**Kick-off: radio-controlled bait boat**

Carp anglers need to place bait and a baited rig further out than they can cast. We will sell them a radio-controlled bait boat, with a stand for the bank, through tackle shops and our catalogue. Plan for 300 a year. It sits in the middle of the market: cost matters, but a boat that sinks or loses its bait comes back to us.

**What it must do**
- Carry two separate loads, each up to 1 kg of wet ground bait with a rig and its lead, and release either one on command.
- Reach at least 5 km/h with empty bait holders, and run astern to back out of weed.
- Use a 12 V, 100 W drive that runs 0.4 h at that power. At cruising speed, one charge should give ten drops at 200 m.
- Work with our six-channel 2.4 GHz handset out to 300 m. If the signal fails, the drive stops and the bait stays aboard.
- Be visible at dusk from ahead and astern, and show the battery's voltage.

**What it must fit**
- The sealed lead-acid battery that anglers already own: 12 V 7 Ah, 151 x 65 x 94 mm. It is changed on the bank without tools.
- A carrying bag of 950 x 400 x 400 mm, without the stand.
- One hand: at most 7.5 kg with battery, without bait or stand. The carrying handle takes 80 N, and the boat should hang roughly level.

**Where it lives**
Fresh water, rain, mud, weed and loose line. If flooded without bait, it must stay afloat. A dealer must reach everything inside with hand tools.

**Who makes it**
We have a general workshop for plastics and light metalwork, with assembly and painting. The usual subcontractors supply mouldings, castings, pressings, machined parts, electronics, and stock model and marine fittings.

# The design

## What a trip across the lake asks

The boat's mass budget is 5.8 kg with its battery, plus 0.6 kg for the stand. With 2 kg of bait it floats at 7.8 kg. The load cases are:

- **Lifting:** 80 N at the carrying strap or the handle.
- **Tipping:** 1 kg on one side, starting from the shut position.
- **Driving:** 100 W, which is 100 / 12 = 8.3 A, and a propeller stalled by weed.
- **Steering:** full rudder in the propeller's stream, and a jammed blade.

## Where two kilograms of bait can sit

| Choice | Taken | Alternative | Why it loses |
|---|---|---|---|
| Release | Two hoppers that tip over the sides | Trapdoors through the hull | Two openings of 92 x 219 at 55 draught lose 2.2 litres of buoyancy from a 7.8 kg boat |
| Propulsion | One screw and a rudder | Two screws | A second motor, controller, shaft and underwater seal replace one servo and a blade |
| Shells | Vacuum-formed ABS | Injection moulding | Tools for shells about 820 long have only 300 boats a year to pay for them |
| Hopper drive | Servo beside the rod, with a link | Servo on the rod's axis | The cabin side is about 10 from that axis, half the servo's width, so no play is left |
| Handle | On the spine between the hoppers | Over the centre of gravity | It would sit on the removable hatch and load its three knobs |

The hoppers stand in open-sided wells aft of the hatch. The battery sits low and further forward, under the hatch, to balance motor, rudder and bait. Moving it aft would bring the boat nearer level on the handle but sink the laden stern.

By the handle alone the boat would hang bow down, by an estimated 36 to 47 degrees. A webbing strap, 25 wide, therefore crosses it 123 further forward, above its centre of gravity. An M5 stud in each side of the cabin holds the strap, with a 2 mm plate inside and a knob outside. The strap clears the antenna by about 12, but a hand round it will push the flexible whip aside, which is to be tested. The strap comes off at either end for a battery change.

## Tipping without straining the servo

Each hopper holds 0.68 litre to its rim. It turns on an 8 mm stainless rod, 35 outboard of the bait's centre. One kilogram needs 9.81 x 0.035 = 0.34 N m, and the 0.11 kg hopper adds 0.04. This is the worst position, because the lever shortens as the hopper rises. The servo is rated at 0.6 N m for short work and stalls at 1.27.

Horn, link and lever form a parallelogram with 20 mm arms, so torque passes one to one. At both ends of travel the link meets the arms at 40 degrees, so at stall it carries 1.27 / (0.020 x sin 40°) = 99 N. An acetal plate and a fixed pin carry the rod; the servo supplies the torque. Shut, the inner rim lies on the deck and the servo can rest. At 100 degrees the outer wall slopes down at 37 degrees, so that the bait can slide off.

## Pushing and steering through weed

A 775 motor turns a 40 mm propeller at 6,600 rpm. Its rated 0.11 N m gives 0.11 x 691 = 76 W at the shaft. The propeller should take about 0.09 N m, an estimate. At the motor's 0.5 N m stall, the plain 3.96 mm shaft sees 41 MPa and the drive pin 71 MPa; the shaft's pin hole and flat see more, so a stall is to be tested. The coupling is rated at 1.5 N m.

The pin sits in a slotted hub and drives both ways. Ahead thrust passes through a ball bearing to the motor and its bed. Astern thrust passes through a second bearing to the gland. A collar sets 0.1 end play once the motor is bolted down. The bed's foot is bonded flat on the keel plank and leads motor heat into the lake.

A bronze wire ring with five ribs shields the propeller, with about 11 clear of the blade tips.

The rudder blade is 36 x 45. With no slip the stream would reach 0.044 x 110 = 4.8 m/s, which puts about 19 N on the blade at a force coefficient of 1. Taken at mid-chord, 9 behind the stock, that is 0.17 N m. The same type of servo steers it, rated at 0.6 N m. If the blade jams at full rudder, the stalled servo's link pulls with 1.27 / (0.020 x cos 35°) = 78 N. That bends the stock to about 165 MPa at the upper bush, and the servo's torque twists it to 104. Together they make √(165² + 3 x 104²) = 244 MPa, above the 205 at which annealed 316 may yield. Before release the stock must become thicker or harder, or the servo's torque be limited; then this case is to be tested.

## Keeping the lake out

The propeller shaft runs in two bronze bushes in an oil-filled brass tube. An open standpipe ends about 45 above the laden waterline, so oil pressure at the outer bush exceeds the lake's. The inboard lip seal holds only that small head. The rudder tube is packed with grease and ends above the water.

Hull and deck meet on a rail bonded inside the deck's skirt. Twenty screws from below, about 100 apart, squeeze a 3 mm foam seal to 2. A glued seam would save the rail but shut the dealer out.

The hatch has a 6 mm soft gasket in a 3.7 mm gap and is held by three knobs.

## Pieces for 300 boats a year

| Pieces | Material | Process and what it asks |
|---|---|---|
| Hull, hatch cover | ABS, sheet 3.5 | Vacuum forming, routing; drafted sides, rounded creases |
| Deck, hoppers | ABS, sheet 3 | Vacuum forming; both hoppers from one tool; deck painted |
| Sheer rail, tail bar | ABS | Milled from sheet |
| Coaming doubler, battery tray | ABS | Laser-cut; tray heat-bent |
| Shaft log, rudder block, brackets, saddles, pivot blocks, guard foot | ABS | Filament printing; log sealed with epoxy |
| Rudder blade | ASA | Filament printing |
| Motor plate and bed, levers, tiller, backing strip, strap plates | Aluminium 5052 | Laser-cut; bed bent, lever bores reamed |
| Links, bearing plates | Acetal | Laser-cut |
| Propeller shaft, rudder stock | Stainless 316 | Turned, flats milled |
| Hopper drive shafts, pivot pins | Stainless 303 | Turned; shafts drilled, flats milled |
| Hopper rods | Stainless 304 tube | Sawn, drilled |
| Bushes; bearing tubes | Phosphor bronze; brass | Turned; sawn and bored |
| Guard; oiler pipe | Phosphor bronze wire; aluminium tube | Bent |
| Gasket; battery pads | Foam; EPDM | Die-cut |
| Floats; stand pipes | Foam; PVC | Sawn |
| Lamp board | FR4 | Circuit board |

Motor, servos, propeller, coupling, seals, thrust bearings, lamps, handle, carrying strap, knobs and pipe fittings are bought.

## Power and leads

The battery has its own keyed lead and a 40 A fuse. The drive branch has a self-resetting 10 A breaker, a relay and a reversing controller, so a fouled propeller does not cut the radio. The 6 V regulator gives 8 A; three stalled servos draw 7.5 A. The main switch also feeds the relay coil and so cuts every drive.

The receiver's fail-safe is set to neutral throttle and shut hoppers. Leads between hull and deck pass through one eight-pole plug, reached through the hatch. The standpipe is the only fluid line.

## Building it and getting back in

1. Cement the stand and use it as a cradle.
2. Bond the shaft log and motor bed into the hull. Fit guard, shaft and motor, set the end play, then fit and fill the oiler pipe.
3. Fit rudder block, rudder and steering servo, then the equipped battery tray and bow float.
4. Equip the loose deck with rail, doubler, hoppers, servos, lamps and the carrying strap's studs.
5. Screw deck to hull, push in the deck plug, and fit battery, hatch and carrying strap.

For a battery change, free one end of the carrying strap by its knob, then undo the hatch's three knobs, the battery's strap and the keyed plug. For service, pull the deck plug and remove twenty screws.

## Check against the brief

The model does not yet include the raised hopper walls called for below, nor the cure for the rudder stock called for above.

| Target | Verdict |
|---|---|
| 300 a year | Forming, cutting and printing need no mould tools for injection; whether the workshop keeps pace is not shown until printing and assembly hours are added up |
| Middle price | Not costed: pieces, bought units and labour must be priced before release |
| Bag 950 x 400 x 400 | Met: about 820 x 330 x 340 with antenna |
| Stand for the bank | Met: the hull rests on four pipe elbows, with about 68 under the propeller guard |
| 7.5 kg | Not yet shown: the budget is 5.8 kg, but foam and glue could bring it to an estimated 6.8 kg, less than a tenth under the limit, so weigh the first boat |
| 80 N at the handle | To be tested at strap and handle; the strap rises at 40 degrees, so each of its studs sees 40 / sin 40° = 62 N; at the handle the load lies ahead of the grip, so the fore screw sees 80 x 187 / 128 = 117 N |
| Hangs level | Estimated only, on the strap: the battery's 2.2 kg lies 450 from the stern and the other 4.6 kg about 310, so the centre of gravity is at (2.2 x 450 + 4.6 x 310) / 6.8 = 355. The studs are at 360 and about 60 higher, which tilts the boat by 5 degrees. An error of 10 would add about 9, so hang the first boat before the studs' place is fixed. Two kilograms of bait move the centre about 40 aft: a laden boat needs a second hand, at the handle |
| Two loads of 1 kg | **Missed by volume:** 1 kg fits only when heaped above the rim; torque met. Before release the hoppers' walls must rise, with a ledge kept inboard to rest on the deck, until 1 kg of wet bait, with its rig and lead, lies inside them; measure that volume first, then check tipping path and torque again. Release of sticky bait to be tested |
| 5 km/h, and astern | Astern drive provided; speed estimated at 6 km/h, to be tested |
| 12 V, 100 W, 0.4 h | Voltage and power met; 0.4 h is an estimate without slack, to be tested |
| Ten drops at 200 m | Estimated 1.5 h at 4.5 km/h, or 6.75 / 0.4 = 17 trips; to be tested |
| Handset, 300 m, lost signal | Six-channel 2.4 GHz receiver fitted; range and fail-safe to be tested |
| Seen at dusk, voltage shown | Lamps ahead and astern and a voltmeter fitted; visibility to be tested |
| Battery fit, no tools | Met: 1.5 play all round in the tray, hand knobs, strap and plug; each battery must first be given its own keyed lead |
| Floats when flooded | To be tested: foam is 3.1 litres; foam and fittings together displace an estimated 7.1 litres, against up to 6.8 kg |
| Rain, mud, weed and line | Seals and propeller guard fitted; a jammed rudder may bend its stock, which must be cured before release; then to be tested |
| Hand-tool access | Met: the deck unscrews and lifts off; bonded pieces can be reached but not unscrewed |

Another weak spot is the laden stern. The seam there is only about 16 above still water, an estimate, so waves will wet its seal. Once one hopper is emptied, the other's 1 kg, about 98 off the centreline, also heels the boat and lowers the seam on that side. Work out this heel, also with the full hopper tipped, and raise the seam if it goes under. The leak test must include both conditions.

design.py (build123d, millimetres) builds the pieces and their assembly, and ends with product, the parts list, where each made piece names the folder of its shop programs. Its other words: bodies: what moves as one, the first standing still; joins: how the copies of a body hold; joints: a tree, each at 0 in the pose drawn; stops: copies that meet at the end of a range; loops: pins that close a linkage; cables: drawn only; order: each copy with the way it comes from, and how far; show: about six seconds of the product at work; in_place: wound, tied or threaded where it sits; yearly: how many are made in a year; spec: the ratings, loads, sizes and flows of such a product; drives: what moves each axis; tools: tool points with their payload. Part 1 of 4:

FILE: design.py
import functools
import math

from build123d import *

# Radio-controlled bait boat on its pipe stand: x to starboard, y toward the bow, z up.


def sin(angle):
    return math.sin(math.radians(angle))


def cos(angle):
    return math.cos(math.radians(angle))


def tan(angle):
    return math.tan(math.radians(angle))


def at(origin, z_dir=(0, 0, 1), x_dir=None):
    return Plane(origin, x_dir=x_dir, z_dir=z_dir).location


def spot(frame, x=0, y=0, z=0):
    return (frame * Pos(x, y, z)).position


def way(frame, x=0, y=0, z=1):
    return spot(frame, x, y, z) - frame.position


SIDES = (1, -1)  # starboard, port
UPRIGHT = (Align.CENTER, Align.CENTER, Align.MIN)
HANGING = (Align.CENTER, Align.CENTER, Align.MAX)
FLIP = Rot(180, 0, 0)
WALL, HOPPER_WALL, HULL_WALL, HATCH_WALL = 2.3, 2.1, 2.5, 2.9  # mean walls after forming: deck and hoppers from sheet of 3, hull and hatch from 3.5
BOND = 0.1  # glue line
CHAMFER, LEAD_IN = 0.4, 0.6
PILOT_D, PILOT_DEPTH, M3_CLEAR, M4_CLEAR, M5_CLEAR = 2.8, 12, 3.4, 4.5, 5.5
INSERT_D, INSERT_L = 5, 6  # heat-set insert M4

# Outline from above: straight sides, a long waist arc and the bow arc
BEAM, STERN_Y = 330, 2
WAIST_Y, WAIST_R, WAIST_TURN, BOW_R = 170, 3220, 5.3, 647

# Deck: formed over a raised tool, which leaves its top and the stern quarters thickest; the thinner skirt is backed by the sheer rail
SKIRT_Z, GUNWALE_Z, SKIRT_DRAFT, QUARTER_R, NOSE_R = 221, 235, 15, 10, 13
CABIN_INSET, CABIN_DRAFT, CABIN_R, TRANSOM_Y, TRANSOM_DRAFT, TRANSOM_R = 14, 7.5, 10, 15, 3, 17
EDGE_R, FOOT_R = 5, 3
ROOF_Z, ROOF_FALL_Y, ROOF_R, REBATE = 294, 590, 1150, 3
CREST = [(-20, 175), (30, 175), (80, 175), (130, 175), (180, 175), (230, 172), (280, 158), (330, 130), (380, 112),
         (430, 104), (480, 99), (530, 91), (580, 76), (630, 58), (680, 39), (730, 21), (780, 8), (830, 4)]  # y, half width of the raised middle
SPINE_W, SPINE_END, SPINE_FALL = 28, 346, 0.5  # shallow channel between the wells
FACET_Z, FACET_W, FACET_LEAN, FACET_FLANK = 251, 60, 20, 24  # leaning seat of the voltmeter
WELL_X, WELL_AFT, WELL_FORE, WELL_Z, WELL_DRAFT, WELL_SLOPE, WELL_R = 66, 71, 299, 243, 3, 20, 4
STEP_Y, STEP_RAKE, LEDGE_Z, LEDGE_FALL = 532, 8, 267, 2
PEAK = [(104, 535), (64, 667), (0, 797)]  # foot of the upper bow ridge
PEAK_Z, PEAK_DRAFT, PEAK_R = 262, 14, 9
HOOD = [(612, 284), (612, 272), (705, 272), (705, 312), (668, 312)]  # side view of the headlamp's hood
HOOD_W, HOOD_R, HOOD_ARCH_R, HOOD_BROW_R, HOOD_RAKE = 50, 6, 16, 30, 14
SCOOP_W, SCOOP_Z, SCOOP_RISE, SCOOP_R = 34, 279, 2, 4
COAMING_Z, COAMING_INSET, COAMING_R = 315, 14, 4
DOUBLER_INSET, DOUBLER_T = 20.5, 3  # under the coaming's top
OPENING = [(40, 372), (65, 402), (60, 500), (44, 553)]  # starboard corners of the hatch opening
OPENING_R = 15

# Seam: a rail is bonded into the deck's skirt, and the hull's flange is screwed up against it on a foam seal, so that the deck lifts off.
# Insets from the boat's outline; all lies behind the skirt
FLANGE_INSET, SHEER_INSET, SCREW_INSET, SEAL_INSET, HULL_INSET = 3.6, 4.6, 7.7, 11, 18
SHEER_T, SHEER_R, SEAM_QUARTER_R, SEAM_NOSE_R = 8, 3, 8, 11
RELIEF_INSET, RELIEF_DEPTH = 12, 3.5  # lightens the rail where the cabin's side has left it
SEAL_W, SEAL_T, SEAL_GAP = 6, 3, 2  # in a rebate of the rail, squeezed by a third
SEAM_SCREWS, SEAM_PILOT = 20, 2.3
FLANGE_R, FLANGE_Z = 3.5, GUNWALE_Z - WALL - 2 * BOND - SHEER_T

# Hull
HULL_DRAFT, HULL_RAKE, HULL_QUARTER_R, STEM_R, CHINE_R = 3, 2, 8, 14, 5
KEEL_Z, KEEL_FALL = 143, 1.6  # the keel deepens forward
# y, rise of the keel above its line, height of the chine, half width at the chine, half width of the flat, height of a strake;
# between transom and forefoot
BOTTOM = [(0, 0, 156, 141, 58, 4), (70, 0, 156, 141, 58, 4), (140, 0, 156, 141, 58, 4), (210, 0, 156, 141, 58, 4),
          (280, 0, 156, 139, 57, 4), (350, 0, 156, 136, 56, 4), (420, 0, 156, 130, 55, 4), (490, 0, 157, 122, 54, 4),
          (560, 0.3, 162, 111, 50, 4), (630, 4, 174, 93, 30, 3), (695, 15, 188, 69, 14, 2), (748, 36, 206, 52, 10, 0),
          (800, 88, 250, 52, 10, 0)]
KEEL = Location((0, 0, KEEL_Z), (-KEEL_FALL, 0, 0))  # underside of the flat keel plank
BED = KEEL * Pos(0, 0, HULL_WALL + BOND)  # what is glued into the hull stands on this

# Hatch
HATCH_AFT, HATCH_FORE, HATCH_W, HATCH_WIDEST, HATCH_AFT_W, HATCH_SHOULDER = 341, 603, 180, 430, 170, (64, 586)
HATCH_AFT_R, HATCH_SHOULDER_R, HATCH_FLANGE, HATCH_DRAFT, HATCH_R = 26, 55, 8, 8, 6
PANEL = [(34, 330), (25, 548)]  # raised centre panel: half width at y
PANEL_H, PANEL_R = 3, 14
GASKET_T, GASKET_GAP, GASKET_W, GASKET_INSET = 6, 3.7, 5, 2  # soft closed-cell foam, 20 kPa at a quarter; the knobs squeeze it by 23 to 37 %
EDGING_OUT, EDGING_OVER, EDGING_UNDER, EDGING_T, EDGING_R = 1.2, 6, 1.5, 1.4, 2.8  # rubber bead round the flange
EDGING_GROOVE = (2.2, 3.4, 0.7)  # parts its top into two ribs: from and to this inset, and its depth
STUDS = [(56, 375), (-56, 375), (0, 565)]
STUD_NUT_H = 2.5  # the hatch is drawn down onto these nuts
HATCH_Z = COAMING_Z + STUD_NUT_H + HATCH_WALL
KNOB_D, KNOB_NECK, KNOB_H = 29, 19, 9
KNOB_SEAL, KNOB_GAP = (5, 16, 1.5), 1.2  # rubber washer that shuts each stud's hole, squeezed by a fifth

# Hoppers: both come from one tool; the outer wall is the flatter one
HOPPER_X, HOPPER_Y, HOPPER_Z, HOPPER_TILT = 99, 186, 298.3, 2  # shut, the inner rim lies on the deck
RIM_W, RIM_L, RIM_R, MOUTH_W, MOUTH_L, HOPPER_DEPTH, HOPPER_R = 121, 258, 9, 92, 219, 44, 2.6
INNER_SLOPE, OUTER_SLOPE, END_SLOPE = 17, 29, 10
CROSS_DEPTH, CROSS_Y, CROSS_D = 37, (120, 272), 3.1  # the screws that hold a hopper on its rod
TIP_ANGLE = 100
SADDLE_L, SADDLE_WEB, SADDLE_H, SADDLE_CHEEK, SADDLE_REACH, SADDLE_TOE = 12, 1.1, 4.1, 6.4, 24, 1.2  # spreads the rod's torque over the wall
CROSS_SEAT = at((MOUTH_W / 2 - CROSS_DEPTH * tan(OUTER_SLOPE), 0, -CROSS_DEPTH), (-cos(OUTER_SLOPE), 0, sin(OUTER_SLOPE)), (0, 1, 0))
HOPPER = {s: Pos(s * HOPPER_X, HOPPER_Y, HOPPER_Z) * Rot(0, -s * HOPPER_TILT, 0) * Rot(0, 0, 90 - 90 * s) for s in SIDES}
ROD_D, ROD_BORE, ROD_AFT, ROD_L, ROD_PLAY = 8, 6, 74, 220, 0.2
ROD_X, _, ROD_Z = spot(HOPPER[1] * CROSS_SEAT, z=-HOPPER_WALL - BOND - SADDLE_WEB - ROD_D / 2)
CROSS_ANGLE = HOPPER_TILT - OUTER_SLOPE

# Hopper drives: servo, horn, link and lever form a parallelogram
ARM, LINK_L, LINK_W, LINK_T, LINK_HOLE = 20, 48, 9, 3, 4.2
LEVER_ANGLE, LINK_ANGLE = 190, 230  # from outboard over the top, hopper shut
LEVER_T, LEVER_HUB, LEVER_W, FLAT_DEPTH, FLAT_L = 8, 16, 8, 0.5, 9
SET_ANGLE = CROSS_ANGLE + 270 - LEVER_ANGLE  # the set screw stands square to the cross screw
PIVOT_D, PIVOT_L = 4, 4  # shoulder of the link screws
BRACKET_Y, BRACKET_T, BRACKET_BOSS, BRACKET_FLANGE = 311, 5, 12, 28
BRACKET = [(-71, 7), (-71, -52), (-10, -52), (-10, -30), (7, -20), (7, 5), (5, 20), (-10, 20), (-23, 7)]  # outline round the rod's axis
BRACKET_PAD, BRACKET_HOLE = (-62, -14), 10  # the drive shaft is drawn out through this hole
BEARING_BORE, BEARING_W, BEARING_T, BEARING_SCREWS = 6, 13, 3, [(0, s * 14) for s in SIDES]
SPIGOT_D, SPIGOT_L, JOURNAL_D, COLLAR_D = 5.8, 32, 5.95, 8.2  # the collar is a light fit in the grommet, which keeps spray out
GREASE_GROOVE = (2.4, 0.4)  # width and depth, in the collar under the grommet's middle
PIN_D, PIN_L, PIN_BODY_L = 5.7, 12, 14
PIN_BLOCK = (16, 20)
RUBBER_GROMMET_HOLE = 12  # hole in the panel
RUBBER_GROMMET_T = 2.4  # panel thickness
RUBBER_GROMMET_BORE = 8  # bore, for the drive shaft's collar
RUBBER_GROMMET_OD = 16  # flange diameter
RUBBER_GROMMET_F = 2.4  # thickness of its one flange, and how far its body stands out behind the panel
RUBBER_GROMMET_H = RUBBER_GROMMET_T + 2 * RUBBER_GROMMET_F  # height over all
RUBBER_GROMMET_SKIN = 0  # skin that closes the bore at the outer face, 0 if open

# Standard-size servo: ears' underside on z = 0, output on z, 25-tooth spline, holes 49.5 x 10
SERVO_L, SERVO_W, SERVO_UP, SERVO_DOWN, SERVO_AXIS = 40.4, 20, 10, 26.7, 10.1
SERVO_EARS, EAR_T, EAR_PITCH, EAR_HOLE = 54.5, 2.5, (49.5, 10), 4.4
SERVO_COLLAR, SPLINE_D, SPLINE_TOP, HORN_TOP, HORN_T = 11.6, 5.9, 15.4, 17, 4
SERVO_MID = SERVO_AXIS - SERVO_L / 2
EAR_HOLES = [(SERVO_MID + i * EAR_PITCH[0] / 2, j * EAR_PITCH[1] / 2) for i in SIDES for j in SIDES]
SERVO_BOOT = (4.5, 6.5, 4)  # the lead's strain relief, on the end face
SERVO_LEAD = (SERVO_AXIS + SERVO_BOOT[0], 0, 4 - SERVO_DOWN)
SERVO_PLAY, SERVO_BOSS = 0.3, 8
DRIVE_SHAFT_Y = ROD_AFT + ROD_L
DRIVE_COLLAR_L = BRACKET_Y - ROD_PLAY - DRIVE_SHAFT_Y
DRIVE_END = BRACKET_Y + HORN_TOP - DRIVE_SHAFT_Y

# Drive line, measured along the shaft from the propeller
PROP_Y, PROP_Z, SHAFT_ANGLE = 88, 107, 15
SHAFT = at((0, PROP_Y, PROP_Z), (0, cos(SHAFT_ANGLE), sin(SHAFT_ANGLE)), (-1, 0, 0))
PROP_D, PROP_PITCH, PROP_HUB, PROP_FACE, PROP_BACK, BLADES = 40, 44, 11, 7, -5, 3  # the pitch loads the motor to four fifths of its rated torque
CROSS_PIN_D, CROSS_PIN_HOLE, DRIVE_PIN_L, DRIVE_SLOT = 1.5, 1.55, 8, (8.4, 1.6, 2)  # the hub's slot traps the pin, which drives it both ways
DRIVE_PIN_AT = PROP_FACE - DRIVE_SLOT[2] + CROSS_PIN_D / 2
SHAFT_D, SHAFT_AFT, THREAD_L, LOCK_NUT_H = 3.96, -12, 10, 5
TUBE_D, TUBE_BORE, SEAT_D, SEAT_L, TUBE_AFT, TUBE_L = 8, 6, 6.2, 10, 10, 138
BUSH_BORE, BUSH_D, BUSH_L, BUSH_HEAD, GLAND_HEAD = 4, 6.12, 8, (TUBE_D, 2), (11, 4)  # soft-soldered into their seats
LIP_SEAL, LIP_GRIP, LIP_LEAD_IN = (8, 2), 0.1, 0.2  # seal 4 x 8 x 2 in a seat bored to H8; how far its lip is drawn into the shaft; the seat's chamfer
RACE_D, RACE_H, RACE_T = 10, 4, 1.2  # thrust ball bearings F4-10M astern and F5-10M ahead
THRUST_T, END_PLAY = 0.8, 0.1
GLAND_SEAT = TUBE_AFT + TUBE_L  # the gland's head is bedded on a shoulder of the shaft log
GLAND_FACE = GLAND_SEAT + GLAND_HEAD[1]
# The end play is set last, with the motor bolted down: the coupling is locked against the ahead bearing, then the collar on a feeler against the astern one.
# The gap between them and the spare depth of the coupling's bore take up the scatter of log, bed and motor
STOP_COLLAR_D, STOP_COLLAR_L, STOP_COLLAR_AFT, TAKE_UP = 10, 5, GLAND_FACE + RACE_H + END_PLAY, 2
COUPLING_D, COUPLING_L, COUPLING_DEPTH, COUPLING_SCREW, COUPLING_AFT = 12, 42, 13, 6, STOP_COLLAR_AFT + STOP_COLLAR_L + TAKE_UP
SHAFT_L = round(COUPLING_AFT + COUPLING_DEPTH - TAKE_UP - SHAFT_AFT)
SHAFT_FLAT_L = round(SHAFT_AFT + SHAFT_L - STOP_COLLAR_AFT)  # for the set screws of collar and coupling
MOTOR_D, MOTOR_L, MOTOR_BOSS, MOTOR_HOLES, MOTOR_SHAFT = 42, 66, (17.5, 4.5), 29, (5, 21)  # 775 can motor
MOTOR_FACE = COUPLING_AFT + COUPLING_L + RACE_H + MOTOR_BOSS[1]
MOTOR_TABS = [(s * 14, 0, MOTOR_L + 7) for s in SIDES]
VENT_D, VENTS = 6.5, [(i * MOTOR_HOLES / 2 * cos(55), j * MOTOR_HOLES / 2 * sin(55)) for i in SIDES for j in SIDES]  # the motor's fan draws air through its face
PLATE_W, PLATE_H, PLATE_T, PLATE_SCREWS = 76, 40, 2, [(i * 31, j * 9) for i in SIDES for j in SIDES]
BED_W, BED_L, BED_T, BED_BEND, BED_CORNER = 94, 100, 2, 2.5, 4  # bent aluminium: its foot leads the motor's heat through the keel plank into the lake
BED_GAP, BED_RELIEF, FORK_PLAY = 38, 12, 0.2  # between its two posts, and how far that gap runs back from the heel
CLINCH_SHANK, CLINCH_BODY = (5.4, 0.9), (7.9, 2)  # self-clinching nut M4
OILER_AT, OILER_SEAT, OILER_BOSS, OILER_HOLE = 128, 6, (16, 18, 20), 3
OILER_D, OILER_BORE, OILER_RISE, OILER_RUN, OILER_TURN, OILER_R = 8, 6, 50, 100, 75, 30  # its mouth faces the hatch, 45 above the laden waterline
CAP_L, CAP_WALL, CAP_GRIP, CAP_VENT = 14, 1.2, 0.1, 1
OILER = SHAFT * at((0, OILER_SEAT, OILER_AT), (0, 1, 0), (0, 0, 1))
OILER_END = at((OILER_RUN * sin(OILER_TURN), 0, OILER_RISE + OILER_RUN * cos(OILER_TURN)), (sin(OILER_TURN), 0, cos(OILER_TURN)), (0, 1, 0))
KEEL_ANGLE = SHAFT_ANGLE + KEEL_FALL
KEEL_CROSSING = -(KEEL.inverse() * SHAFT).position.Z / sin(KEEL_ANGLE)  # where the shaft's axis meets the hull
LOG_AFT, LOG_HEEL, LOG_FORE, LOG_NOSE, LOG_W, LOG_BORE, LOG_FLANGE = 50, 62, 155, 169, 18, 8.2, (34, 3)
GLAND_BORE = GLAND_HEAD[0] + 0.4
SLOT_AFT, SLOT_FORE, SLOT_W, SLOT_R = 138, 241, 18.6, 3.5  # in the keel plank, for the shaft log
GUARD_WIRE, GUARD_R, GUARD_AT = 2.5, 34, -15
RIB_WIRE, RIB_KNEE, RIB_FOOT, RIB_END, RIB_R, RIB_BEND = 2, 9, 43, 62, 6.5, 5
PAD_T, PAD_W, PAD_L, PAD_RUN = 0.8, 3.9, 5, 2.4  # each rib's end is hammered flat and soldered inside the ring
BINDING_WIRE = 0.8  # wound round ring and rib before they are soldered
RIB_OUT = GUARD_R - (GUARD_WIRE + PAD_T + BOND) / 2
FOOT_W, FOOT_L, FOOT_LIP = 16, 11, 2  # holds the top of the ring, where its ends meet, under the keel
RIB_ANGLES = [-90 + k * 45 for k in range(-2, 3)]

# Steering, square to the keel
RUDDER_Y, RUDDER_ANGLE = 50, 35
BLADE_AFT, BLADE_FORE, BLADE_H, BLADE_T, BLADE_TOP, STOCK_GRIP = 27, 9, 45, 7, -1.5, 32
BLADE_PIN_L, BLADE_PIN_DEPTH = 6, 14
RUDDER_TUBE_Z, RUDDER_TUBE_L, RUDDER_HOLE = 1.5, 78, 8.2
RUDDER = KEEL * Pos(0, RUDDER_Y, 0)
STOCK_ANGLE = SET_ANGLE - 90  # the tiller points to starboard, its set screw forward
BLADE_PIN_SEAT = Location((0, 0, -BLADE_PIN_DEPTH), (0, 90, 0))
STOCK_PIN_SEAT = Rot(0, 0, -STOCK_ANGLE) * Pos(0, 0, STOCK_GRIP) * BLADE_PIN_SEAT
TILLER_Z = RUDDER_TUBE_Z + RUDDER_TUBE_L + GLAND_HEAD[1] + THRUST_T + END_PLAY
STOCK_L = TILLER_Z + LEVER_T - BLADE_TOP + STOCK_GRIP
STEERING = RUDDER * Pos(0, LINK_L, TILLER_Z + LEVER_T - HORN_TOP)  # the servo stands on the rudder block, its lead to starboard
TOWER_D, TOWER_H, TOWER_BASE, GUSSET_W, GUSSET_H, BASE_T = 16, 66, (74, 80), 48, 50, 3
LUG_W, LUG_H = 13, 13  # under the servo's ears

# Battery and electronics, on the keel plank
BATTERY, BATTERY_Y, BATTERY_TABS = (65, 151, 94), 450, [(s * 22, -61) for s in SIDES]  # 12 V 7 Ah block, tabs 4.8
TRAY_T, TRAY_BEND, TRAY_PLAY, TRAY_CORNER = 3, 3, 1.5, 4
TAB_W, TAB_KNEE, TAB_FLARE, TAB_RAMP, TAB_H = 54, 20, 25, 13, 75  # both end tabs flare out to lead the battery in; the fore one rises on to carry a float
TRAY_W, TRAY_L = [size + 2 * (TRAY_PLAY + TRAY_T) for size in BATTERY[:2]]
SHELF_Z, SHELF_OUT, SHELF_L, SHELF_TAPER = 43, 106, 136, (5, 40)
BATTERY_PAD, PAD_PITCH = (58, 50, 3), 85
BATTERY_Z = TRAY_T + BATTERY_PAD[2]
STRAP_W, STRAP_T, STRAP_SLOT, STRAP_BAR = 20, 1.5, 22, (8, 35)  # the strap goes round this much of each wall
STRAP_WINDOW, STRAP_LAP = (28, 43), (50, 90)  # where its windows end, in the floor and in the shelf; heights between which hooks and loops meet
TRAY = BED * Pos(0, BATTERY_Y, 0)
SHELF = TRAY * Pos(0, 0, SHELF_Z)
CELLS = TRAY * Pos(0, 0, BATTERY_Z + BATTERY[2])
PLUG_SIZE, PLUG_NOSE, PLUG_POLES = (16, 16, 8), (7, 13, 5.5), {"plus": -3.6, "minus": 3.6}  # each half of the XT60, which lies free to grip on the battery
PLUG, PINCH = CELLS * Pos(-6, -30), 0.05  # the grip of a socket's contacts
FUSE_SIZE, FUSE_LEADS, FUSE_BLADE, FUSE_PITCH = (16, 44, 14), 17, (0.65, 5.2, 6.5), 9.3
FUSES = {"main": SHELF * Pos(-51, 40), "radio": SHELF * Pos(-51, -40)}
JUNCTION_SIZE, JUNCTION = (24, 46, 16), SHELF * Pos(-80, 40)
JUNCTION_WAYS, JUNCTION_ROWS = {"drive": -16.5, "radio": -5.5, "coil": 5.5, "feed": 16.5}, {"plus": 6, "minus": -6}
BREAKER_SIZE, BREAKER, BREAKER_LEADS = (32, 20, 16), SHELF * Pos(-80, -6), {"in": (7, 0), "out": (-7, 0)}
RELAY_SIZE, RELAY = (28, 28, 25), SHELF * Pos(-82, -44)
RELAY_LEADS = {"in": (-8, 8), "out": (8, -8), "coil plus": (-8, -8), "coil minus": (8, 8)}
CONTROLLER_SIZE, CONTROLLER = (40, 32, 16), SHELF * Pos(80, -44)
CONTROLLER_LEADS = {"plus": (2, 12), "minus": (14, 12), "motor plus": (2, -12), "motor minus": (-12, -12), "signal": (-12, 12)}
DECK_PLUG, DECK_SOCKET_SIZE, DECK_PLUG_SIZE, DECK_PLUG_DEPTH = SHELF * Pos(54, 24), (20, 30, 20), (11, 20, 20), 8  # pulled straight up, through the hatch
DECK_POLES = {name: (2.1 * (1 - 2 * (k // 4)), 4.2 * (k % 4 - 1.5))
              for k, name in enumerate(("servo minus", "servo plus", "rudder", "throttle", "throttle minus", "switched", "minus", "fused"))}
HULL_CLIP_X, HULL_CLIP_Y = 36, (145, 185)  # for the steering servo's lead

# Handle, in the spine's channel
SPINE = Location((0, SPINE_END, ROOF_Z), (SPINE_FALL, 0, 0))
HANDLE, HANDLE_L, HANDLE_W, HANDLE_H, HANDLE_PITCH, HANDLE_TOE = SPINE * Pos(0, -109), 158, 17, 36, 128, 5

# Carrying strap, above the centre of gravity: studs and knobs like the hatch's hold it to the cabin's sides
CARRY_Y, CARRY_Z, CARRY_W, CARRY_T, CARRY_PLATE = 360, 270, 25, 2, 24
CARRY_END, CARRY_SHOULDER, CARRY_HAND, CARRY_BEND = (-13, 23), 28, (45, 380), 10  # up the side from the stud: the doubled end and the bend; half width and height at the hand

# Radio and lamp board, under the deck's spine
BACKING, BACKING_T = [(24, -75), (24, 30), (42, 50), (42, 68), (60, 78), (60, 111)], 2  # half outline about the handle's middle: it reaches the coaming
BACKING_PLACE = HANDLE * Pos(0, 0, -WALL - BACKING_T)
STANDOFF_L, STANDOFF_D = 10, 4.2  # self-clinching, M3
BOARD_SIZE = (46, 72, 1.6)
BOARD_HOLES = [(i * 18, j * 31) for i in SIDES for j in SIDES]
BOARD_SOCKETS = {"supply": (-17, -15), "meter": (-17, -5), "port strip": (-17, 5), "starboard strip": (-17, 15),
                 "green": (17, -20), "starboard white": (17, -10), "headlamp": (17, 0), "port white": (17, 10), "blue": (17, 20),
                 "signals": (0, -30)}
METER_POLES, SIGNAL_POLES = 3, 4  # the other sockets have two; the meter's middle pole is empty and keys its lead
BOARD = BACKING_PLACE * Pos(0, 0, BACKING_T - STANDOFF_L) * Rot(180, 0, 0) * Rot(0, 0, 180)
RECEIVER_SIZE, RADIO_Y = (24, 45, 13), 165
SOCKET_H, PLUG_H = 10, 8
RECEIVER_PLUGS, RECEIVER_AERIAL = [(-6, 5 * k - 18) for k in range(7)], (6, 18)
REGULATOR_SIZE, REGULATOR_LEADS = (18, 44, 9), {"plus": (-4, -18), "minus": (4, -18), "out": (0, 18)}
CLIP_Y, CLIP_Z, SIDE_CLIP_Y = (105, 275), 266, 478

# Floats
SIDE_FOAM, SIDE_FOAM_AT = (76, 195, 60), (94, 174)
BOW_FOAM, BOW_FOAM_TAPER, BOW_FOAM_Z = (170, 145, 80), 20, 42

# Tail bar: half of its outline and the middle line of a light strip, as x and height
BAR = [(40, 253), (55, 281), (128, 281), (128, 263), (69, 263), (53, 238)]
BAR_T, BAR_R, BAR_CHAMFER = 15, 3, 1
STRIP_LOW, STRIP_HIGH = 245.5, 272
STRIP = [(11, STRIP_LOW), (47, STRIP_LOW), (64, STRIP_HIGH), (106, STRIP_HIGH)]
STRIP_W, STRIP_H, STRIP_BEND, GROOVE_DEPTH, GROOVE_W, GROOVE_R = 6, 12, 9, 10.5, 6.2, 1.6  # the strips' square ends keep the cutter's radius
BAR_SEAM, BAR_SEAM_DEPTH = 16, 0.3  # line across the top
BAR_WASHER = (3.2, 9, 0.8)  # under each nut, inside the transom
BAR_SCREWS, STRIP_LEADS, STRIP_LEAD_D = [(s * 120, STRIP_HIGH) for s in SIDES] + [(0, STRIP_LOW)], [(s * 100, STRIP_HIGH) for s in SIDES], 4
TRANSOM = at((0, TRANSOM_Y, GUNWALE_Z), (0, -cos(TRANSOM_DRAFT), sin(TRANSOM_DRAFT)), (1, 0, 0)) * Pos(0, -GUNWALE_Z)

# Deck fittings: each place has z pointing out of the deck
FACET = at(spot(TRANSOM, y=FACET_Z), (0, -cos(FACET_LEAN), sin(FACET_LEAN)), (1, 0, 0))
METER, METER_D, METER_HOLE, METER_L = FACET * Pos(0, 20.5), 35, 29, 24
ANTENNA, ANTENNA_D, ANTENNA_H, ANTENNA_HOLE = SPINE * Pos(0, -13), 7, 115, 6.5
SWITCH, SWITCH_HOLE, SWITCH_L, SWITCH_TABS = Pos(-89, 337, ROOF_Z), 20, 22, 3.5
HEADLAMP, HEADLAMP_D, HEADLAMP_HOLE, HEADLAMP_L = at((0, 689, 294), (0, cos(HOOD_RAKE), sin(HOOD_RAKE)), (1, 0, 0)), 24, 10.2, 16
STEP = at((0, STEP_Y, LEDGE_Z), (0, cos(STEP_RAKE), sin(STEP_RAKE)), (-1, 0, 0))
WHITE_LAMPS = [STEP * Pos(-s * 110.5, 11.5) for s in SIDES]
LAMP_D, LAMP_HOLE, LAMP_L, POSITION_LAMP_Y, POSITION_LAMP_Z = 15, 8.2, 12, 505, 265

# Stand: pipe of 25 and socket fittings for it
PIPE_D, PIPE_WALL, FITTING_D, SOCKET_DEPTH, TEE_REACH, ELBOW_REACH = 25, 3, 32, 15, 30, 26
LEG_X, LEG_Y, RAIL_Z = 119, (127, 457), 137.5  # the hull rests on all four elbows, just inside its chines
BEAD_D, BEAD_H = 29, 2  # at the mouth of each socket that holds a pipe
TEE_RIB_W, TEE_RIB_H = 1, 0.3  # thin ribs up the tee's run, and round it onto the branch
TEE_STOP, ELBOW_STOP = TEE_REACH - SOCKET_DEPTH, ELBOW_REACH - SOCKET_DEPTH + 2
LEG_L, CROSS_PIPE_L, RAIL_L = RAIL_Z - TEE_REACH - TEE_STOP - ELBOW_STOP, 2 * (LEG_X - TEE_STOP), LEG_Y[1] - LEG_Y[0] - 2 * ELBOW_STOP

BOW_CENTRE = Vector(BEAM / 2 - WAIST_R, WAIST_Y) + Vector(cos(WAIST_TURN), sin(WAIST_TURN)) * (WAIST_R - BOW_R)


def on_cabin_side(side, y, z, arc=BOW_R, centre=BOW_CENTRE):
    radius = arc - CABIN_INSET - (z - GUNWALE_Z) * tan(CABIN_DRAFT)
    turn = math.degrees(math.asin((y - centre.Y) / radius))
    return at((side * (centre.X + radius * cos(turn)), y, z), (side * cos(turn), sin(turn), tan(CABIN_DRAFT)), (-side * sin(turn), cos(turn), 0))


def on_well_wall(side, y):
    """Inside the spine, on a well's sloping wall; x points up the wall."""
    x = WELL_X - (CLIP_Z - WELL_Z) * tan(WELL_SLOPE) - (WALL + BOND) / cos(WELL_SLOPE)
    return at((side * x, y, CLIP_Z), (-side * cos(WELL_SLOPE), 0, -sin(WELL_SLOPE)), (-side * sin(WELL_SLOPE), 0, cos(WELL_SLOPE)))


def across(side, angle):
    """A direction across the boat, from outboard over the top."""
    return Vector(side * cos(angle), 0, sin(angle))


def on_rod(side, y):
    return Vector(side * ROD_X, y, ROD_Z)


POSITION_LAMPS = [on_cabin_side(s, POSITION_LAMP_Y, POSITION_LAMP_Z) for s in SIDES]
CARRY_SEATS = [on_cabin_side(s, CARRY_Y, CARRY_Z, WAIST_R, Vector(BEAM / 2 - WAIST_R, WAIST_Y)) for s in SIDES]  # on the waist arc
WELL_LEAN = (ROD_Z - WELL_Z) * tan(WELL_DRAFT)
GROMMETS = [at(on_rod(s, WELL_FORE + WELL_LEAN), (0, -cos(WELL_DRAFT), sin(WELL_DRAFT)), (s, 0, 0)) for s in SIDES]
HANDLE_SCREWS = [HANDLE * Pos(0, s * HANDLE_PITCH / 2) for s in SIDES]
# Lamps, meter, switch, antenna, handle, tail bar, studs and grommets are bedded in sealant, which also locks the nuts and screws; no bead is drawn
DECK_HOLES = [(METER, METER_HOLE), (ANTENNA, ANTENNA_HOLE), (SWITCH, SWITCH_HOLE), (HEADLAMP, HEADLAMP_HOLE),
              *[(place, LAMP_HOLE) for place in WHITE_LAMPS + POSITION_LAMPS],
              *[(place, RUBBER_GROMMET_HOLE) for place in GROMMETS],
              *[(at(on_rod(s, WELL_AFT - WELL_LEAN), (0, 1, 0)), ROD_D + 0.2) for s in SIDES],
              *[(place, M5_CLEAR) for place in HANDLE_SCREWS + CARRY_SEATS + [Pos(x, y, COAMING_Z) for x, y in STUDS]],
              *[(TRANSOM * Pos(x, y), M3_CLEAR) for x, y in BAR_SCREWS],
              *[(TRANSOM * Pos(x, y), STRIP_LEAD_D) for x, y in STRIP_LEADS]]


# ---------------------------------------------------------------- formed shells
# Each shell is its outer body less the same body drawn in by the wall t.

def creases(part, least=20):
    """The edges at which two faces meet at an angle: the outside ones and the inside ones."""
    sides = {}
    for face in part.faces():
        for edge in face.edges():
            sides.setdefault(edge, []).append((face, edge))
    outside, inside = ShapeList(), ShapeList()
    for edge, pair in sides.items():
        if len(pair) == 2:
            a, b = (face.normal_at(edge @ 0.5) for face, _ in pair)
            if a.get_angle(b) > least:
                (outside if a.cross(b).dot(pair[0][1] % 0.5) > 0 else inside).append(edge)
    return outside, inside


def upright_edges(part):
    """From the stern to the bow."""
    return part.edges().filter_by(lambda e: abs((e @ 1 - e @ 0).normalized().Z) > 0.8).sort_by(Axis.Y)


def mirrored(half):
    return half + [(-x, y) for x, y in half[::-1]]


def plan(inset, aft, z=0):
    """The boat's outline, drawn in by inset."""
    x, radius = BEAM / 2 - inset, BOW_R - inset
    turn = BOW_CENTRE + Vector(cos(WAIST_TURN), sin(WAIST_TURN)) * radius
    tip = (0, BOW_CENTRE.Y + math.sqrt(radius ** 2 - BOW_CENTRE.X ** 2))
    with BuildSketch(Plane.XY.offset(z)) as outline:
        with BuildLine():
            Line((-x, aft), (x, aft))
            for s in SIDES:
                Line((s * x, aft), (s * x, WAIST_Y))
                RadiusArc((s * x, WAIST_Y), (s * turn.X, turn.Y), -s * (WAIST_R - inset))
                RadiusArc((s * turn.X, turn.Y), tip, -s * radius)
        make_face()
    return outline.sketch.face()


def peak_plan(inset, z):
    """The pointed outline of the upper bow ridge."""
    arc = Edge.make_three_point_arc(*PEAK)
    centre, radius, aft = arc.arc_center, arc.radius - inset, STEP_Y - 40
    x = centre.X + math.sqrt(radius ** 2 - (aft - centre.Y) ** 2)
    with BuildSketch(Plane.XY.offset(z)) as outline:
        with BuildLine():
            Line((-x, aft), (x, aft))
            for s in SIDES:
                RadiusArc((s * x, aft), (0, centre.Y + math.sqrt(radius ** 2 - centre.X ** 2)), -s * radius)
        make_face()
    return outline.sketch.face()


def hatch_plan(inset, z=0):
    x, y = HATCH_SHOULDER
    with BuildSketch(Plane.XY.offset(z)) as outline:
        with BuildLine():
            Line((-HATCH_AFT_W / 2, HATCH_AFT), (HATCH_AFT_W / 2, HATCH_AFT))
            for s in SIDES:
                ThreePointArc((s * HATCH_AFT_W / 2, HATCH_AFT), (s * HATCH_W / 2, HATCH_WIDEST), (s * x, y))
            ThreePointArc((x, y), (0, HATCH_FORE), (-x, y))
        make_face()
        fillet(outline.vertices().group_by(Axis.Y)[0], HATCH_AFT_R)
        fillet(outline.vertices().group_by(Axis.Y)[-1], HATCH_SHOULDER_R)
        if inset:
            offset(amount=-inset)
    return outline.sketch.face()


def rounded_outline(corners, radius):
    with BuildSketch() as outline:
        Polygon(*corners, align=None)
        fillet(outline.vertices(), radius)
    return outline.sketch.face()


def frame_section(y, half, closed_at):
    """A section at y: a fair curve guided by the points (x, z) and their mirror images."""
    guide = [(-x, y, z) for x, z in half[::-1]] + [(x, y, z) for x, z in half]
    spans, x = len(guide) - 3, half[-1][0]
    curve = Edge.make_bspline(guide, [0] * 3 + [k / spans for k in range(spans + 1)] + [1] * 3, 3)
    return Face(Wire([curve, *Wire.make_polygon([guide[-1], (x, y, closed_at), (-x, y, closed_at), guide[0]], close=False).edges()]))


def roof(t):
    """All below the deck's top: a raised middle that runs to a point, falling toward the bow."""
    sections = []
    for y, crest in CREST:
        z = ROOF_Z - t - max(y - ROOF_FALL_Y, 0) ** 2 / (2 * ROOF_R)
        half = [(crest * share, z) for share in (0.2, 0.6, 0.88, 1)] + [(x, z - REBATE) for x in (crest + 9, crest + 18, crest / 2 + 120, 230)]
        sections.append(frame_section(y, half, SKIRT_Z - 20))
    with BuildPart() as slab:
        loft(sections)
        with BuildSketch(Plane(SPINE * Pos(0, 0, -t) * Rot(90, 0, 0))):
            Polygon(*mirrored([(SPINE_W / 2, 0), (SPINE_W / 2 + 32, 8)]), align=None)
        extrude(amount=SPINE_END + 40, mode=Mode.SUBTRACT)
    return slab.part


def facet(t):
    with BuildPart() as cut:
        with BuildSketch(Plane(FACET * Pos(0, -10, -t) * Rot(-90, 0, 0))):
            Polygon(*mirrored([(FACET_W / 2 + 30 / tan(FACET_FLANK), -30), (FACET_W / 2, 0)]), align=None)
        extrude(amount=80)
    return cut.part


def well(t, side):
    height = ROOF_Z - WELL_Z + 20
    with BuildPart() as cut:
        for rise in (0, height):
            x = WELL_X - t * tan(45 - WELL_SLOPE / 2) - rise * tan(WELL_SLOPE)
            grow = t * tan(45 - WELL_DRAFT / 2) + rise * tan(WELL_DRAFT)
            with BuildSketch(Plane.XY.offset(WELL_Z - t + rise)):
                with Locations((side * (x + BEAM) / 2, (WELL_AFT + WELL_FORE) / 2)):
                    Rectangle(BEAM - x, WELL_FORE - WELL_AFT + 2 * grow)
        loft(ruled=True)
        fillet([e for e in cut.edges() if e.center().Z < ROOF_Z and abs(e.center().X) < BEAM - 1], WELL_R + t)
    return cut.part


def ledge(t):
    """What is taken from the bow between its two ridges."""
    with BuildPart() as peak:
        loft([peak_plan(t / cos(PEAK_DRAFT) + (z - PEAK_Z) * tan(PEAK_DRAFT), z) for z in (GUNWALE_Z, ROOF_Z + 30)], ruled=True)
        fillet(upright_edges(peak.part)[-1], PEAK_R - t)
    with BuildPart() as cut:
        with Locations((0, STEP_Y + 158, ROOF_Z + 25)):
            Box(BEAM + 70, 380, 80, align=HANGING)
        split(bisect_by=Plane((0, STEP_Y, LEDGE_Z - t), z_dir=(0, sin(LEDGE_FALL), cos(LEDGE_FALL))))
        split(bisect_by=Plane(STEP).offset(-t))
        add(peak.part, mode=Mode.SUBTRACT)
        fillet([e for e in creases(cut.part)[0] if abs(e.center().X) < BEAM / 2 and e.center().Y < PEAK[-1][1] + 40 and e.center().Z < ROOF_Z + 20], FOOT_R + t)
    return cut.part


def hood(t):
    with BuildPart() as bump:
        with BuildSketch(Plane.YZ):
            Polygon(*HOOD, align=None)
            if t:
                offset(amount=-t, kind=Kind.INTERSECTION)
        extrude(amount=HOOD_W, both=True)
        fillet(bump.edges().filter_by(Axis.X).group_by(Axis.Z)[-1].sort_by(Axis.Y)[0], HOOD_BROW_R - t)
        split(bisect_by=Plane(HEADLAMP).offset(2 - t), keep=Keep.BOTTOM)
        for s in SIDES:
            split(bisect_by=Plane((s * HOOD_W / 2, HEADLAMP.position.Y, ROOF_Z - 4), z_dir=(s, tan(6), tan(17))).offset(-t), keep=Keep.BOTTOM)
        brow = [e for e in creases(bump.part, 3)[0] if e.center().Z > SCOOP_Z + 1 and e.center().Y > HOOD[0][0] + 3]
        fillet([e for e in brow if e.center().Y < HEADLAMP.position.Y - HOOD_R], HOOD_ARCH_R - t)
        fillet([e for e in creases(bump.part, 3)[0] if e.center().Z > SCOOP_Z + 1 and e.center().Y > HEADLAMP.position.Y - HOOD_R], HOOD_R - t)
    return bump.part


def scoop(t):
    """The hollow in front of the headlamp."""
    y = HEADLAMP.position.Y
    with BuildPart() as cut:
        with Locations((0, y + 40, ROOF_Z)):
            Box(120, 110, 60)
        split(bisect_by=Plane(HEADLAMP).offset(-t))
        split(bisect_by=Plane((0, y, SCOOP_Z), z_dir=(0, -sin(SCOOP_RISE), cos(SCOOP_RISE))).offset(-t))
        for s in SIDES:
            split(bisect_by=Plane((s * SCOOP_W / 2, y, SCOOP_Z), z_dir=(-s, -tan(8), tan(33))).offset(-t))
        fillet([e for e in creases(cut.part)[0] if e.center().Z < ROOF_Z + 25 and e.center().Y < y + 90], SCOOP_R + t)
    return cut.part


@functools.cache
def deck_body(t):
    with BuildPart() as cabin:
        loft([plan(CABIN_INSET + t / cos(CABIN_DRAFT) + rise * tan(CABIN_DRAFT), TRANSOM_Y + t / cos(TRANSOM_DRAFT) + rise * tan(TRANSOM_DRAFT), GUNWALE_Z + rise)
              for rise in (-6, ROOF_Z - GUNWALE_Z + 10)], ruled=True)
        fillet(upright_edges(cabin.part)[:2], TRANSOM_R - t)
        fillet(upright_edges(cabin.part)[-1], CABIN_R - t)
        add(roof(t), mode=Mode.INTERSECT)
        for cut in (well(t, 1), well(t, -1), ledge(t), facet(t)):
            add(cut, mode=Mode.SUBTRACT)
        fillet([e for e in creases(cabin.part, 35)[0] if e.center().Z > GUNWALE_Z], EDGE_R - t)
    with BuildPart() as coaming:
        loft([hatch_plan(COAMING_INSET + t + (z - ROOF_Z) * tan(HATCH_DRAFT), z) for z in (ROOF_Z - 6, COAMING_Z - t)], ruled=True)
        fillet(coaming.edges().group_by(Axis.Z)[-1], COAMING_R - t)
    with BuildPart() as deck:
        insets = {z: t / cos(SKIRT_DRAFT) + (z - SKIRT_Z - WALL) * tan(SKIRT_DRAFT) for z in (SKIRT_Z - 10, GUNWALE_Z - t)}
        loft([plan(inset, STERN_Y + inset, z) for z, inset in insets.items()], ruled=True)
        fillet(upright_edges(deck.part)[:2], QUARTER_R - t)
        fillet(upright_edges(deck.part)[-1], NOSE_R - t)
        fillet(deck.edges().group_by(Axis.Z)[-1], EDGE_R - t)
        for raised in (cabin.part, coaming.part, hood(t)):
            add(raised)
        fillet([e for e in creases(deck.part)[1] if e.center().Z < GUNWALE_Z + 1 or e.center().Y > HATCH_AFT], FOOT_R + t)
        add(scoop(t), mode=Mode.SUBTRACT)
    return deck.part


def trim_plan():
    with BuildSketch() as outline:
        add(plan(0, STERN_Y))
        fillet(outline.vertices().group_by(Axis.Y)[0], QUARTER_R)
        fillet(outline.vertices().group_by(Axis.Y)[-1], NOSE_R)
    return outline.sketch.face()


def make_deck():
    with BuildPart() as deck:
        add(deck_body(0))
        add(deck_body(WALL), mode=Mode.SUBTRACT)
        extrude(trim_plan().moved(Pos(0, 0, SKIRT_Z)), amount=COAMING_Z, dir=(0, 0, 1), mode=Mode.INTERSECT)
        with BuildPart(mode=Mode.SUBTRACT):
            with BuildSketch(Plane.XY.offset(COAMING_Z)):
                add(rounded_outline(mirrored(OPENING), OPENING_R))
            extrude(amount=WALL + 1, both=True)
            for place, d in DECK_HOLES:
                with Locations(place):
                    Cylinder(d / 2, 2 * WALL + 3)
    return deck.part


def bottom_guide(y, rise, chine, breadth, flat, strake):
    """Half a section of the bottom: the keel plank, then two strakes up to the chine."""
    keel, span = KEEL_Z - y * tan(KEEL_FALL) + rise, breadth - flat
    slope = (chine - keel - 2 * strake) / span
    steps = ((0.02, 0), (0.12, 1), (0.22, 1), (0.3, 1), (0.39, 1), (0.49, 1), (0.59, 2), (0.69, 2), (0.84, 2), (1, 2))
    return ([(flat * share, keel) for share in (0.2, 0.6, 0.85)]
            + [(flat + span * share, keel + span * share * slope + n * strake) for share, n in steps]
            + [(breadth + more, chine + more * slope) for more in (15, 35)])


@functools.cache
def bottom(t):
    """All above the hull's bottom."""
    skin = t and bottom(0).faces().filter_by(lambda f: f.normal_at().Z < -0.5)[0]
    sections = []
    for y, *row in BOTTOM:
        half = [(x, z + (t and t / -skin.normal_at((x, y, z)).Z)) for x, z in bottom_guide(y, *row)]
        sections.append(frame_section(y, half, ROOF_Z + 20))
    with BuildPart() as slab:
        loft(sections)
    return slab.part


@functools.cache
def hull_body(t):
    under = FLANGE_Z - HULL_WALL
    with BuildPart() as hull:
        loft([plan(HULL_INSET + t + drop * tan(HULL_DRAFT), STERN_Y + HULL_INSET + t + drop * tan(HULL_RAKE), under - drop) for drop in (110, -10)], ruled=True)
        fillet(upright_edges(hull.part)[:2], HULL_QUARTER_R - t)
        fillet(upright_edges(hull.part)[-1], STEM_R - t)
        add(bottom(t), mode=Mode.INTERSECT)
        fillet([e for e in creases(hull.part)[0] if e.center().Z < under], CHINE_R - t)
        with Locations((0, 410, under + t)):
            Box(BEAM + 70, 900, 20, align=UPRIGHT)
        fillet(creases(hull.part)[1], FLANGE_R + t)
    return hull.part


def seam_plan(inset, z=0):
    with BuildSketch() as outline:
        add(plan(inset, STERN_Y + inset))
        fillet(outline.vertices().group_by(Axis.Y)[0], SEAM_QUARTER_R)
        fillet(outline.vertices().group_by(Axis.Y)[-1], SEAM_NOSE_R)
    return outline.sketch.face().moved(Pos(0, 0, z))


@functools.cache
def seam_holes():
    """Evenly spaced round the boat, from the middle of the transom."""
    line = seam_plan(SCREW_INSET).outer_wire()
    start = line.param_at_point((0, STERN_Y + SCREW_INSET))
    return [tuple(line @ ((start + k / SEAM_SCREWS) % 1))[:2] for k in range(SEAM_SCREWS)]


def slot_plan():
    return rounded_outline(mirrored([(SLOT_W / 2, SLOT_AFT), (SLOT_W / 2, SLOT_FORE)]), SLOT_R)


def make_hull():
    with BuildPart() as hull:
        add(hull_body(0))
        add(hull_body(HULL_WALL), mode=Mode.SUBTRACT)
        extrude(seam_plan(FLANGE_INSET), amount=FLANGE_Z + 1, dir=(0, 0, 1), mode=Mode.INTERSECT)
        extrude(slot_plan(), amount=KEEL_Z + 10, dir=(0, 0, 1), mode=Mode.SUBTRACT)
        with Locations(RUDDER):
            Cylinder(RUDDER_HOLE / 2, 4 * HULL_WALL, mode=Mode.SUBTRACT)
        with Locations(*[(x, y, FLANGE_Z) for x, y in seam_holes()]):
            Cylinder(M3_CLEAR / 2, 3 * HULL_WALL, mode=Mode.SUBTRACT)
    return hull.part


@functools.cache
def hatch_body(t):
    flange = ROOF_Z + GASKET_GAP + HATCH_WALL
    with BuildPart() as crown:
        with Locations((0, HATCH_WIDEST + 40, HATCH_Z - t)):
            Box(240, 340, 60, align=HANGING)
        loft([Pos(0, 0, HATCH_Z - t + rise) * rounded_outline(mirrored([(x + spread, y + (spread if y > HATCH_AFT else 0)) for x, y in PANEL]), PANEL_R + spread)
              for rise, spread in ((-1, 2 * PANEL_H + 2 - t / 4), (PANEL_H, -t / 4))], ruled=True)
    with BuildPart() as hatch:
        loft([hatch_plan(HATCH_FLANGE + t + rise * tan(HATCH_DRAFT), flange + rise) for rise in (-5, 35)], ruled=True)
        add(crown.part, mode=Mode.INTERSECT)
        fillet([e for e in creases(hatch.part, 45)[0] if e.center().Z > flange], HATCH_R - t)
        with Locations((0, HATCH_WIDEST + 40, flange - t)):
            Box(240, 340, 10, align=HANGING)
        fillet(creases(hatch.part, 45)[1], 1.5 + t)
    return hatch.part


def make_hatch():
    with BuildPart() as hatch:
        add(hatch_body(0))
        add(hatch_body(HATCH_WALL), mode=Mode.SUBTRACT)
        extrude(hatch_plan(0, ROOF_Z), amount=50, dir=(0, 0, 1), mode=Mode.INTERSECT)
        with Locations(*[(x, y, HATCH_Z) for x, y in STUDS]):
            Cylinder(M5_CLEAR / 2, 3 * HATCH_WALL, mode=Mode.SUBTRACT)
    return hatch.part

@functools.cache
def hopper_body(t):
    """The room for the bait and all above the rim, grown by t."""
    with BuildPart() as tub:
        for z in (-HOPPER_DEPTH - t, 5):
            outer, inner, end = (size / 2 + t / cos(slope) + z * tan(slope) for size, slope in ((MOUTH_W, OUTER_SLOPE), (MOUTH_W, INNER_SLOPE), (MOUTH_L, END_SLOPE)))
            with BuildSketch(Plane.XY.offset(z)):
                with Locations(((outer - inner) / 2, 0)):
                    Rectangle(outer + inner, 2 * end)
        loft(ruled=True)
        fillet([e for e in tub.edges() if e.center().Z < 0], HOPPER_R + t)
        with Locations((0, 0, -t)):
            Box(RIM_W + 30, RIM_L + 30, 20, align=UPRIGHT)
        fillet(creases(tub.part)[1], HOPPER_R - t)
    return tub.part


def rim_plan():
    return rounded_outline(mirrored([(RIM_W / 2, -RIM_L / 2), (RIM_W / 2, RIM_L / 2)]), RIM_R)


def cross_seats(side):
    return [CROSS_SEAT * Pos(side * (y - HOPPER_Y), 0) for y in CROSS_Y]


def hopper(side):
    with BuildPart() as tray:
        add(hopper_body(HOPPER_WALL))
        add(hopper_body(0), mode=Mode.SUBTRACT)
        extrude(rim_plan().moved(Pos(0, 0, 1)), amount=HOPPER_DEPTH + 10, dir=(0, 0, -1), mode=Mode.INTERSECT)
        with Locations(*cross_seats(side)):
            Cylinder(M3_CLEAR / 2, 3 * HOPPER_WALL, mode=Mode.SUBTRACT)
    return tray.part


def make_starboard_hopper():
    return hopper(1)


def make_port_hopper():
    return hopper(-1)


# ---------------------------------------------------------------- cut, turned and printed pieces

def turned(*profile):
    """A round piece from its half section (r, z)."""
    with BuildPart() as piece:
        with BuildSketch(Plane.XZ):
            Polygon(*profile, align=None)
        revolve(axis=Axis.Z)
    return piece.part


def make_hatch_gasket():
    with BuildPart() as gasket:
        with BuildSketch():
            add(hatch_plan(GASKET_INSET))
            add(hatch_plan(GASKET_INSET + GASKET_W), mode=Mode.SUBTRACT)
        extrude(amount=GASKET_T)
    return gasket.part


def make_coaming_doubler():
    """Solvent-welded under the coaming's top, it leads the studs' pull to the coaming's wall."""
    with BuildPart() as ring:
        with BuildSketch():
            add(hatch_plan(DOUBLER_INSET))
            add(rounded_outline(mirrored(OPENING), OPENING_R), mode=Mode.SUBTRACT)
            with Locations(*STUDS):
                Circle(M5_CLEAR / 2, mode=Mode.SUBTRACT)
        extrude(amount=DOUBLER_T)
    return ring.part


def make_sheer_rail():
    """Its rounded edge locates it in the skirt, to which it is bonded over the side, the round and the top."""
    with BuildPart() as rail:
        extrude(seam_plan(SHEER_INSET), amount=SHEER_T, dir=(0, 0, 1))
        fillet(rail.edges().group_by(Axis.Z)[-1], SHEER_R)
        extrude(seam_plan(HULL_INSET), amount=SHEER_T, dir=(0, 0, 1), mode=Mode.SUBTRACT)
        extrude(seam_plan(SEAL_INSET - 2 * BOND), amount=SEAL_GAP, dir=(0, 0, 1), mode=Mode.SUBTRACT)
        extrude(seam_plan(RELIEF_INSET, SHEER_T), amount=RELIEF_DEPTH, dir=(0, 0, -1), mode=Mode.SUBTRACT)
        with Locations(*seam_holes()):
            Hole(SEAM_PILOT / 2, 2 * SHEER_T)
    return rail.part


def bar_outline():
    return rounded_outline(mirrored(BAR), BAR_R)


def strip_outline(side, width):
    beyond = (width - STRIP_W) / 2
    (x0, y0), *middle, (x1, y1) = STRIP
    with BuildSketch() as outline:
        with BuildLine():
            FilletPolyline(*[(side * x, y) for x, y in [(x0 - beyond, y0), *middle, (x1 + beyond, y1)]], radius=STRIP_BEND)
        trace(line_width=width)
        ends = outline.vertices().group_by(Axis.X)
        fillet(ends[0] + ends[-1], GROOVE_R)
    return outline.sketch.face()


BAR_SEAM_AT = (BAR_SEAM, BAR[0][1] + STRIP_LEAD_D / 2 - BAR_SEAM_DEPTH)


def make_tail_bar():
    with BuildPart() as bar:
        extrude(bar_outline(), amount=BAR_T, dir=(0, 0, 1))
        chamfer(bar.edges().group_by(Axis.Z)[-1], BAR_CHAMFER)
        with BuildSketch(Plane.XY.offset(BAR_T)):
            add([strip_outline(s, GROOVE_W) for s in SIDES])
        extrude(amount=GROOVE_DEPTH, dir=(0, 0, -1), mode=Mode.SUBTRACT)
        for places, d in ((BAR_SCREWS, M3_CLEAR), (STRIP_LEADS, STRIP_LEAD_D)):
            with Locations(*[(x, y, BAR_T) for x, y in places]):
                Hole(d / 2)
        with Locations((*BAR_SEAM_AT, BAR_T)):
            Hole(STRIP_LEAD_D / 2)
    return bar.part


def backing_holes():
    """Places and sizes: the handle's screws, the antenna's stem and the lamp board's standoffs."""
    antenna = (BACKING_PLACE.inverse() * ANTENNA).position
    return [((0, s * HANDLE_PITCH / 2), M5_CLEAR) for s in SIDES] + [((0, antenna.Y), ANTENNA_HOLE)] + [(place, STANDOFF_D) for place in BOARD_HOLES]


def make_backing_strip():
    """Spreads the fore screw's pull to the wells' walls and the coaming, and carries the lamp board."""
    with BuildPart() as strip:
        with BuildSketch():
            add(rounded_outline(mirrored(BACKING), 6))
            for place, d in backing_holes():
                with Locations(place):
                    Circle(d / 2, mode=Mode.SUBTRACT)
        extrude(amount=BACKING_T)
    return strip.part


def make_carrying_plate():
    """Spreads the pull of a strap's stud over the cabin's side."""
    with BuildPart() as plate:
        with BuildSketch():
            RectangleRounded(CARRY_PLATE, CARRY_PLATE, 4)
            Circle(M5_CLEAR / 2, mode=Mode.SUBTRACT)
        extrude(amount=BACKING_T)
    return plate.part


def make_hopper_rod():
    with BuildPart() as rod:
        Cylinder(ROD_D / 2, ROD_L, align=UPRIGHT)
        Cylinder(ROD_BORE / 2, ROD_L, align=UPRIGHT, mode=Mode.SUBTRACT)
        with Locations(*[(0, 0, y - ROD_AFT) for y in CROSS_Y]):
            Cylinder(CROSS_D / 2, 2 * ROD_D, rotation=(0, 90, 0), mode=Mode.SUBTRACT)
    return rod.part


def make_rod_saddle():
    """Its back is solvent-welded to the hopper's wall, y up that wall."""
    with BuildPart() as saddle:
        with BuildSketch(Plane.YZ):
            Polygon((-SADDLE_CHEEK, 0), (SADDLE_REACH, 0), (SADDLE_REACH, SADDLE_TOE), (SADDLE_CHEEK, SADDLE_H), (-SADDLE_CHEEK, SADDLE_H), align=None)
            with Locations((0, SADDLE_WEB + ROD_D / 2 + BOND / 2)):
                Circle(ROD_D / 2 + BOND / 2, mode=Mode.SUBTRACT)
        extrude(amount=SADDLE_L / 2, both=True)
        Hole(M3_CLEAR / 2, SADDLE_H)
    return saddle.part


def drive_shaft_profile():
    (width, depth), groove = GREASE_GROOVE, round(WELL_FORE + WELL_LEAN + WALL / 2 - DRIVE_SHAFT_Y, 1)
    return [(SPIGOT_D / 2 - CHAMFER, -SPIGOT_L), (SPIGOT_D / 2, CHAMFER - SPIGOT_L), (SPIGOT_D / 2, 0), (COLLAR_D / 2 - CHAMFER, 0), (COLLAR_D / 2, CHAMFER),
            (COLLAR_D / 2, groove - width / 2), (COLLAR_D / 2 - depth, groove), (COLLAR_D / 2, groove + width / 2),
            (COLLAR_D / 2, DRIVE_COLLAR_L), (JOURNAL_D / 2, DRIVE_COLLAR_L), (JOURNAL_D / 2, DRIVE_END - CHAMFER), (JOURNAL_D / 2 - CHAMFER, DRIVE_END)]


def flat(d, z0, z1):
    """What the mill takes off a shaft for a set screw, on its +y side."""
    with BuildPart() as cut:
        with Locations((0, d - FLAT_DEPTH, (z0 + z1) / 2)):
            Box(2 * d, d, z1 - z0)
    return cut.part


def make_drive_shaft():
    with BuildPart() as shaft:
        add(turned((0, -SPIGOT_L), *drive_shaft_profile(), (0, DRIVE_END)))
        with Locations((0, 0, CROSS_Y[1] - DRIVE_SHAFT_Y)):
            Cylinder(CROSS_D / 2, 2 * ROD_D, rotation=(0, 90, 0), mode=Mode.SUBTRACT)
        add(flat(JOURNAL_D, DRIVE_END - FLAT_L, DRIVE_END), mode=Mode.SUBTRACT)
    return shaft.part


def pivot_pin_profile():
    return [(ROD_D / 2, -PIN_BODY_L), (ROD_D / 2, -CHAMFER), (ROD_D / 2 - CHAMFER, 0), (PIN_D / 2, 0), (PIN_D / 2, PIN_L - 2 * CHAMFER), (PIN_D / 2 - 2 * CHAMFER, PIN_L)]


def make_pivot_pin():
    with BuildPart() as pin:
        add(turned((0, -PIN_BODY_L), *pivot_pin_profile(), (0, PIN_L)))
    return pin.part


PIN_Y = ROD_AFT - ROD_PLAY
PIN_BLOCK_T = WELL_AFT - WELL_LEAN - WALL / cos(WELL_DRAFT) - BOND - (PIN_Y - PIN_BODY_L)


def make_pivot_block():
    """Carries the pin behind the well's aft wall, whose draft its face takes up."""
    with BuildPart() as block:
        with BuildSketch():
            RectangleRounded(*PIN_BLOCK, 3)
            Circle(ROD_D / 2 + BOND, mode=Mode.SUBTRACT)
        extrude(amount=PIN_BLOCK_T + 2)
        split(bisect_by=Plane((0, 0, PIN_BLOCK_T), z_dir=(0, sin(WELL_DRAFT), cos(WELL_DRAFT))), keep=Keep.BOTTOM)
    return block.part


SERVO_AT = (LINK_L * cos(LINK_ANGLE), LINK_L * sin(LINK_ANGLE))


def servo_window(depth):
    """Room for a servo's case about its output, open toward -y: the servo slides in sideways, lead and all."""
    with BuildPart() as room:
        with BuildSketch():
            with Locations((SERVO_MID, SERVO_W / 2 + SERVO_PLAY)):
                Rectangle(SERVO_L + 2 * SERVO_PLAY, 2 * SERVO_W, align=(Align.CENTER, Align.MAX))
        extrude(amount=depth, both=True)
    return room.part
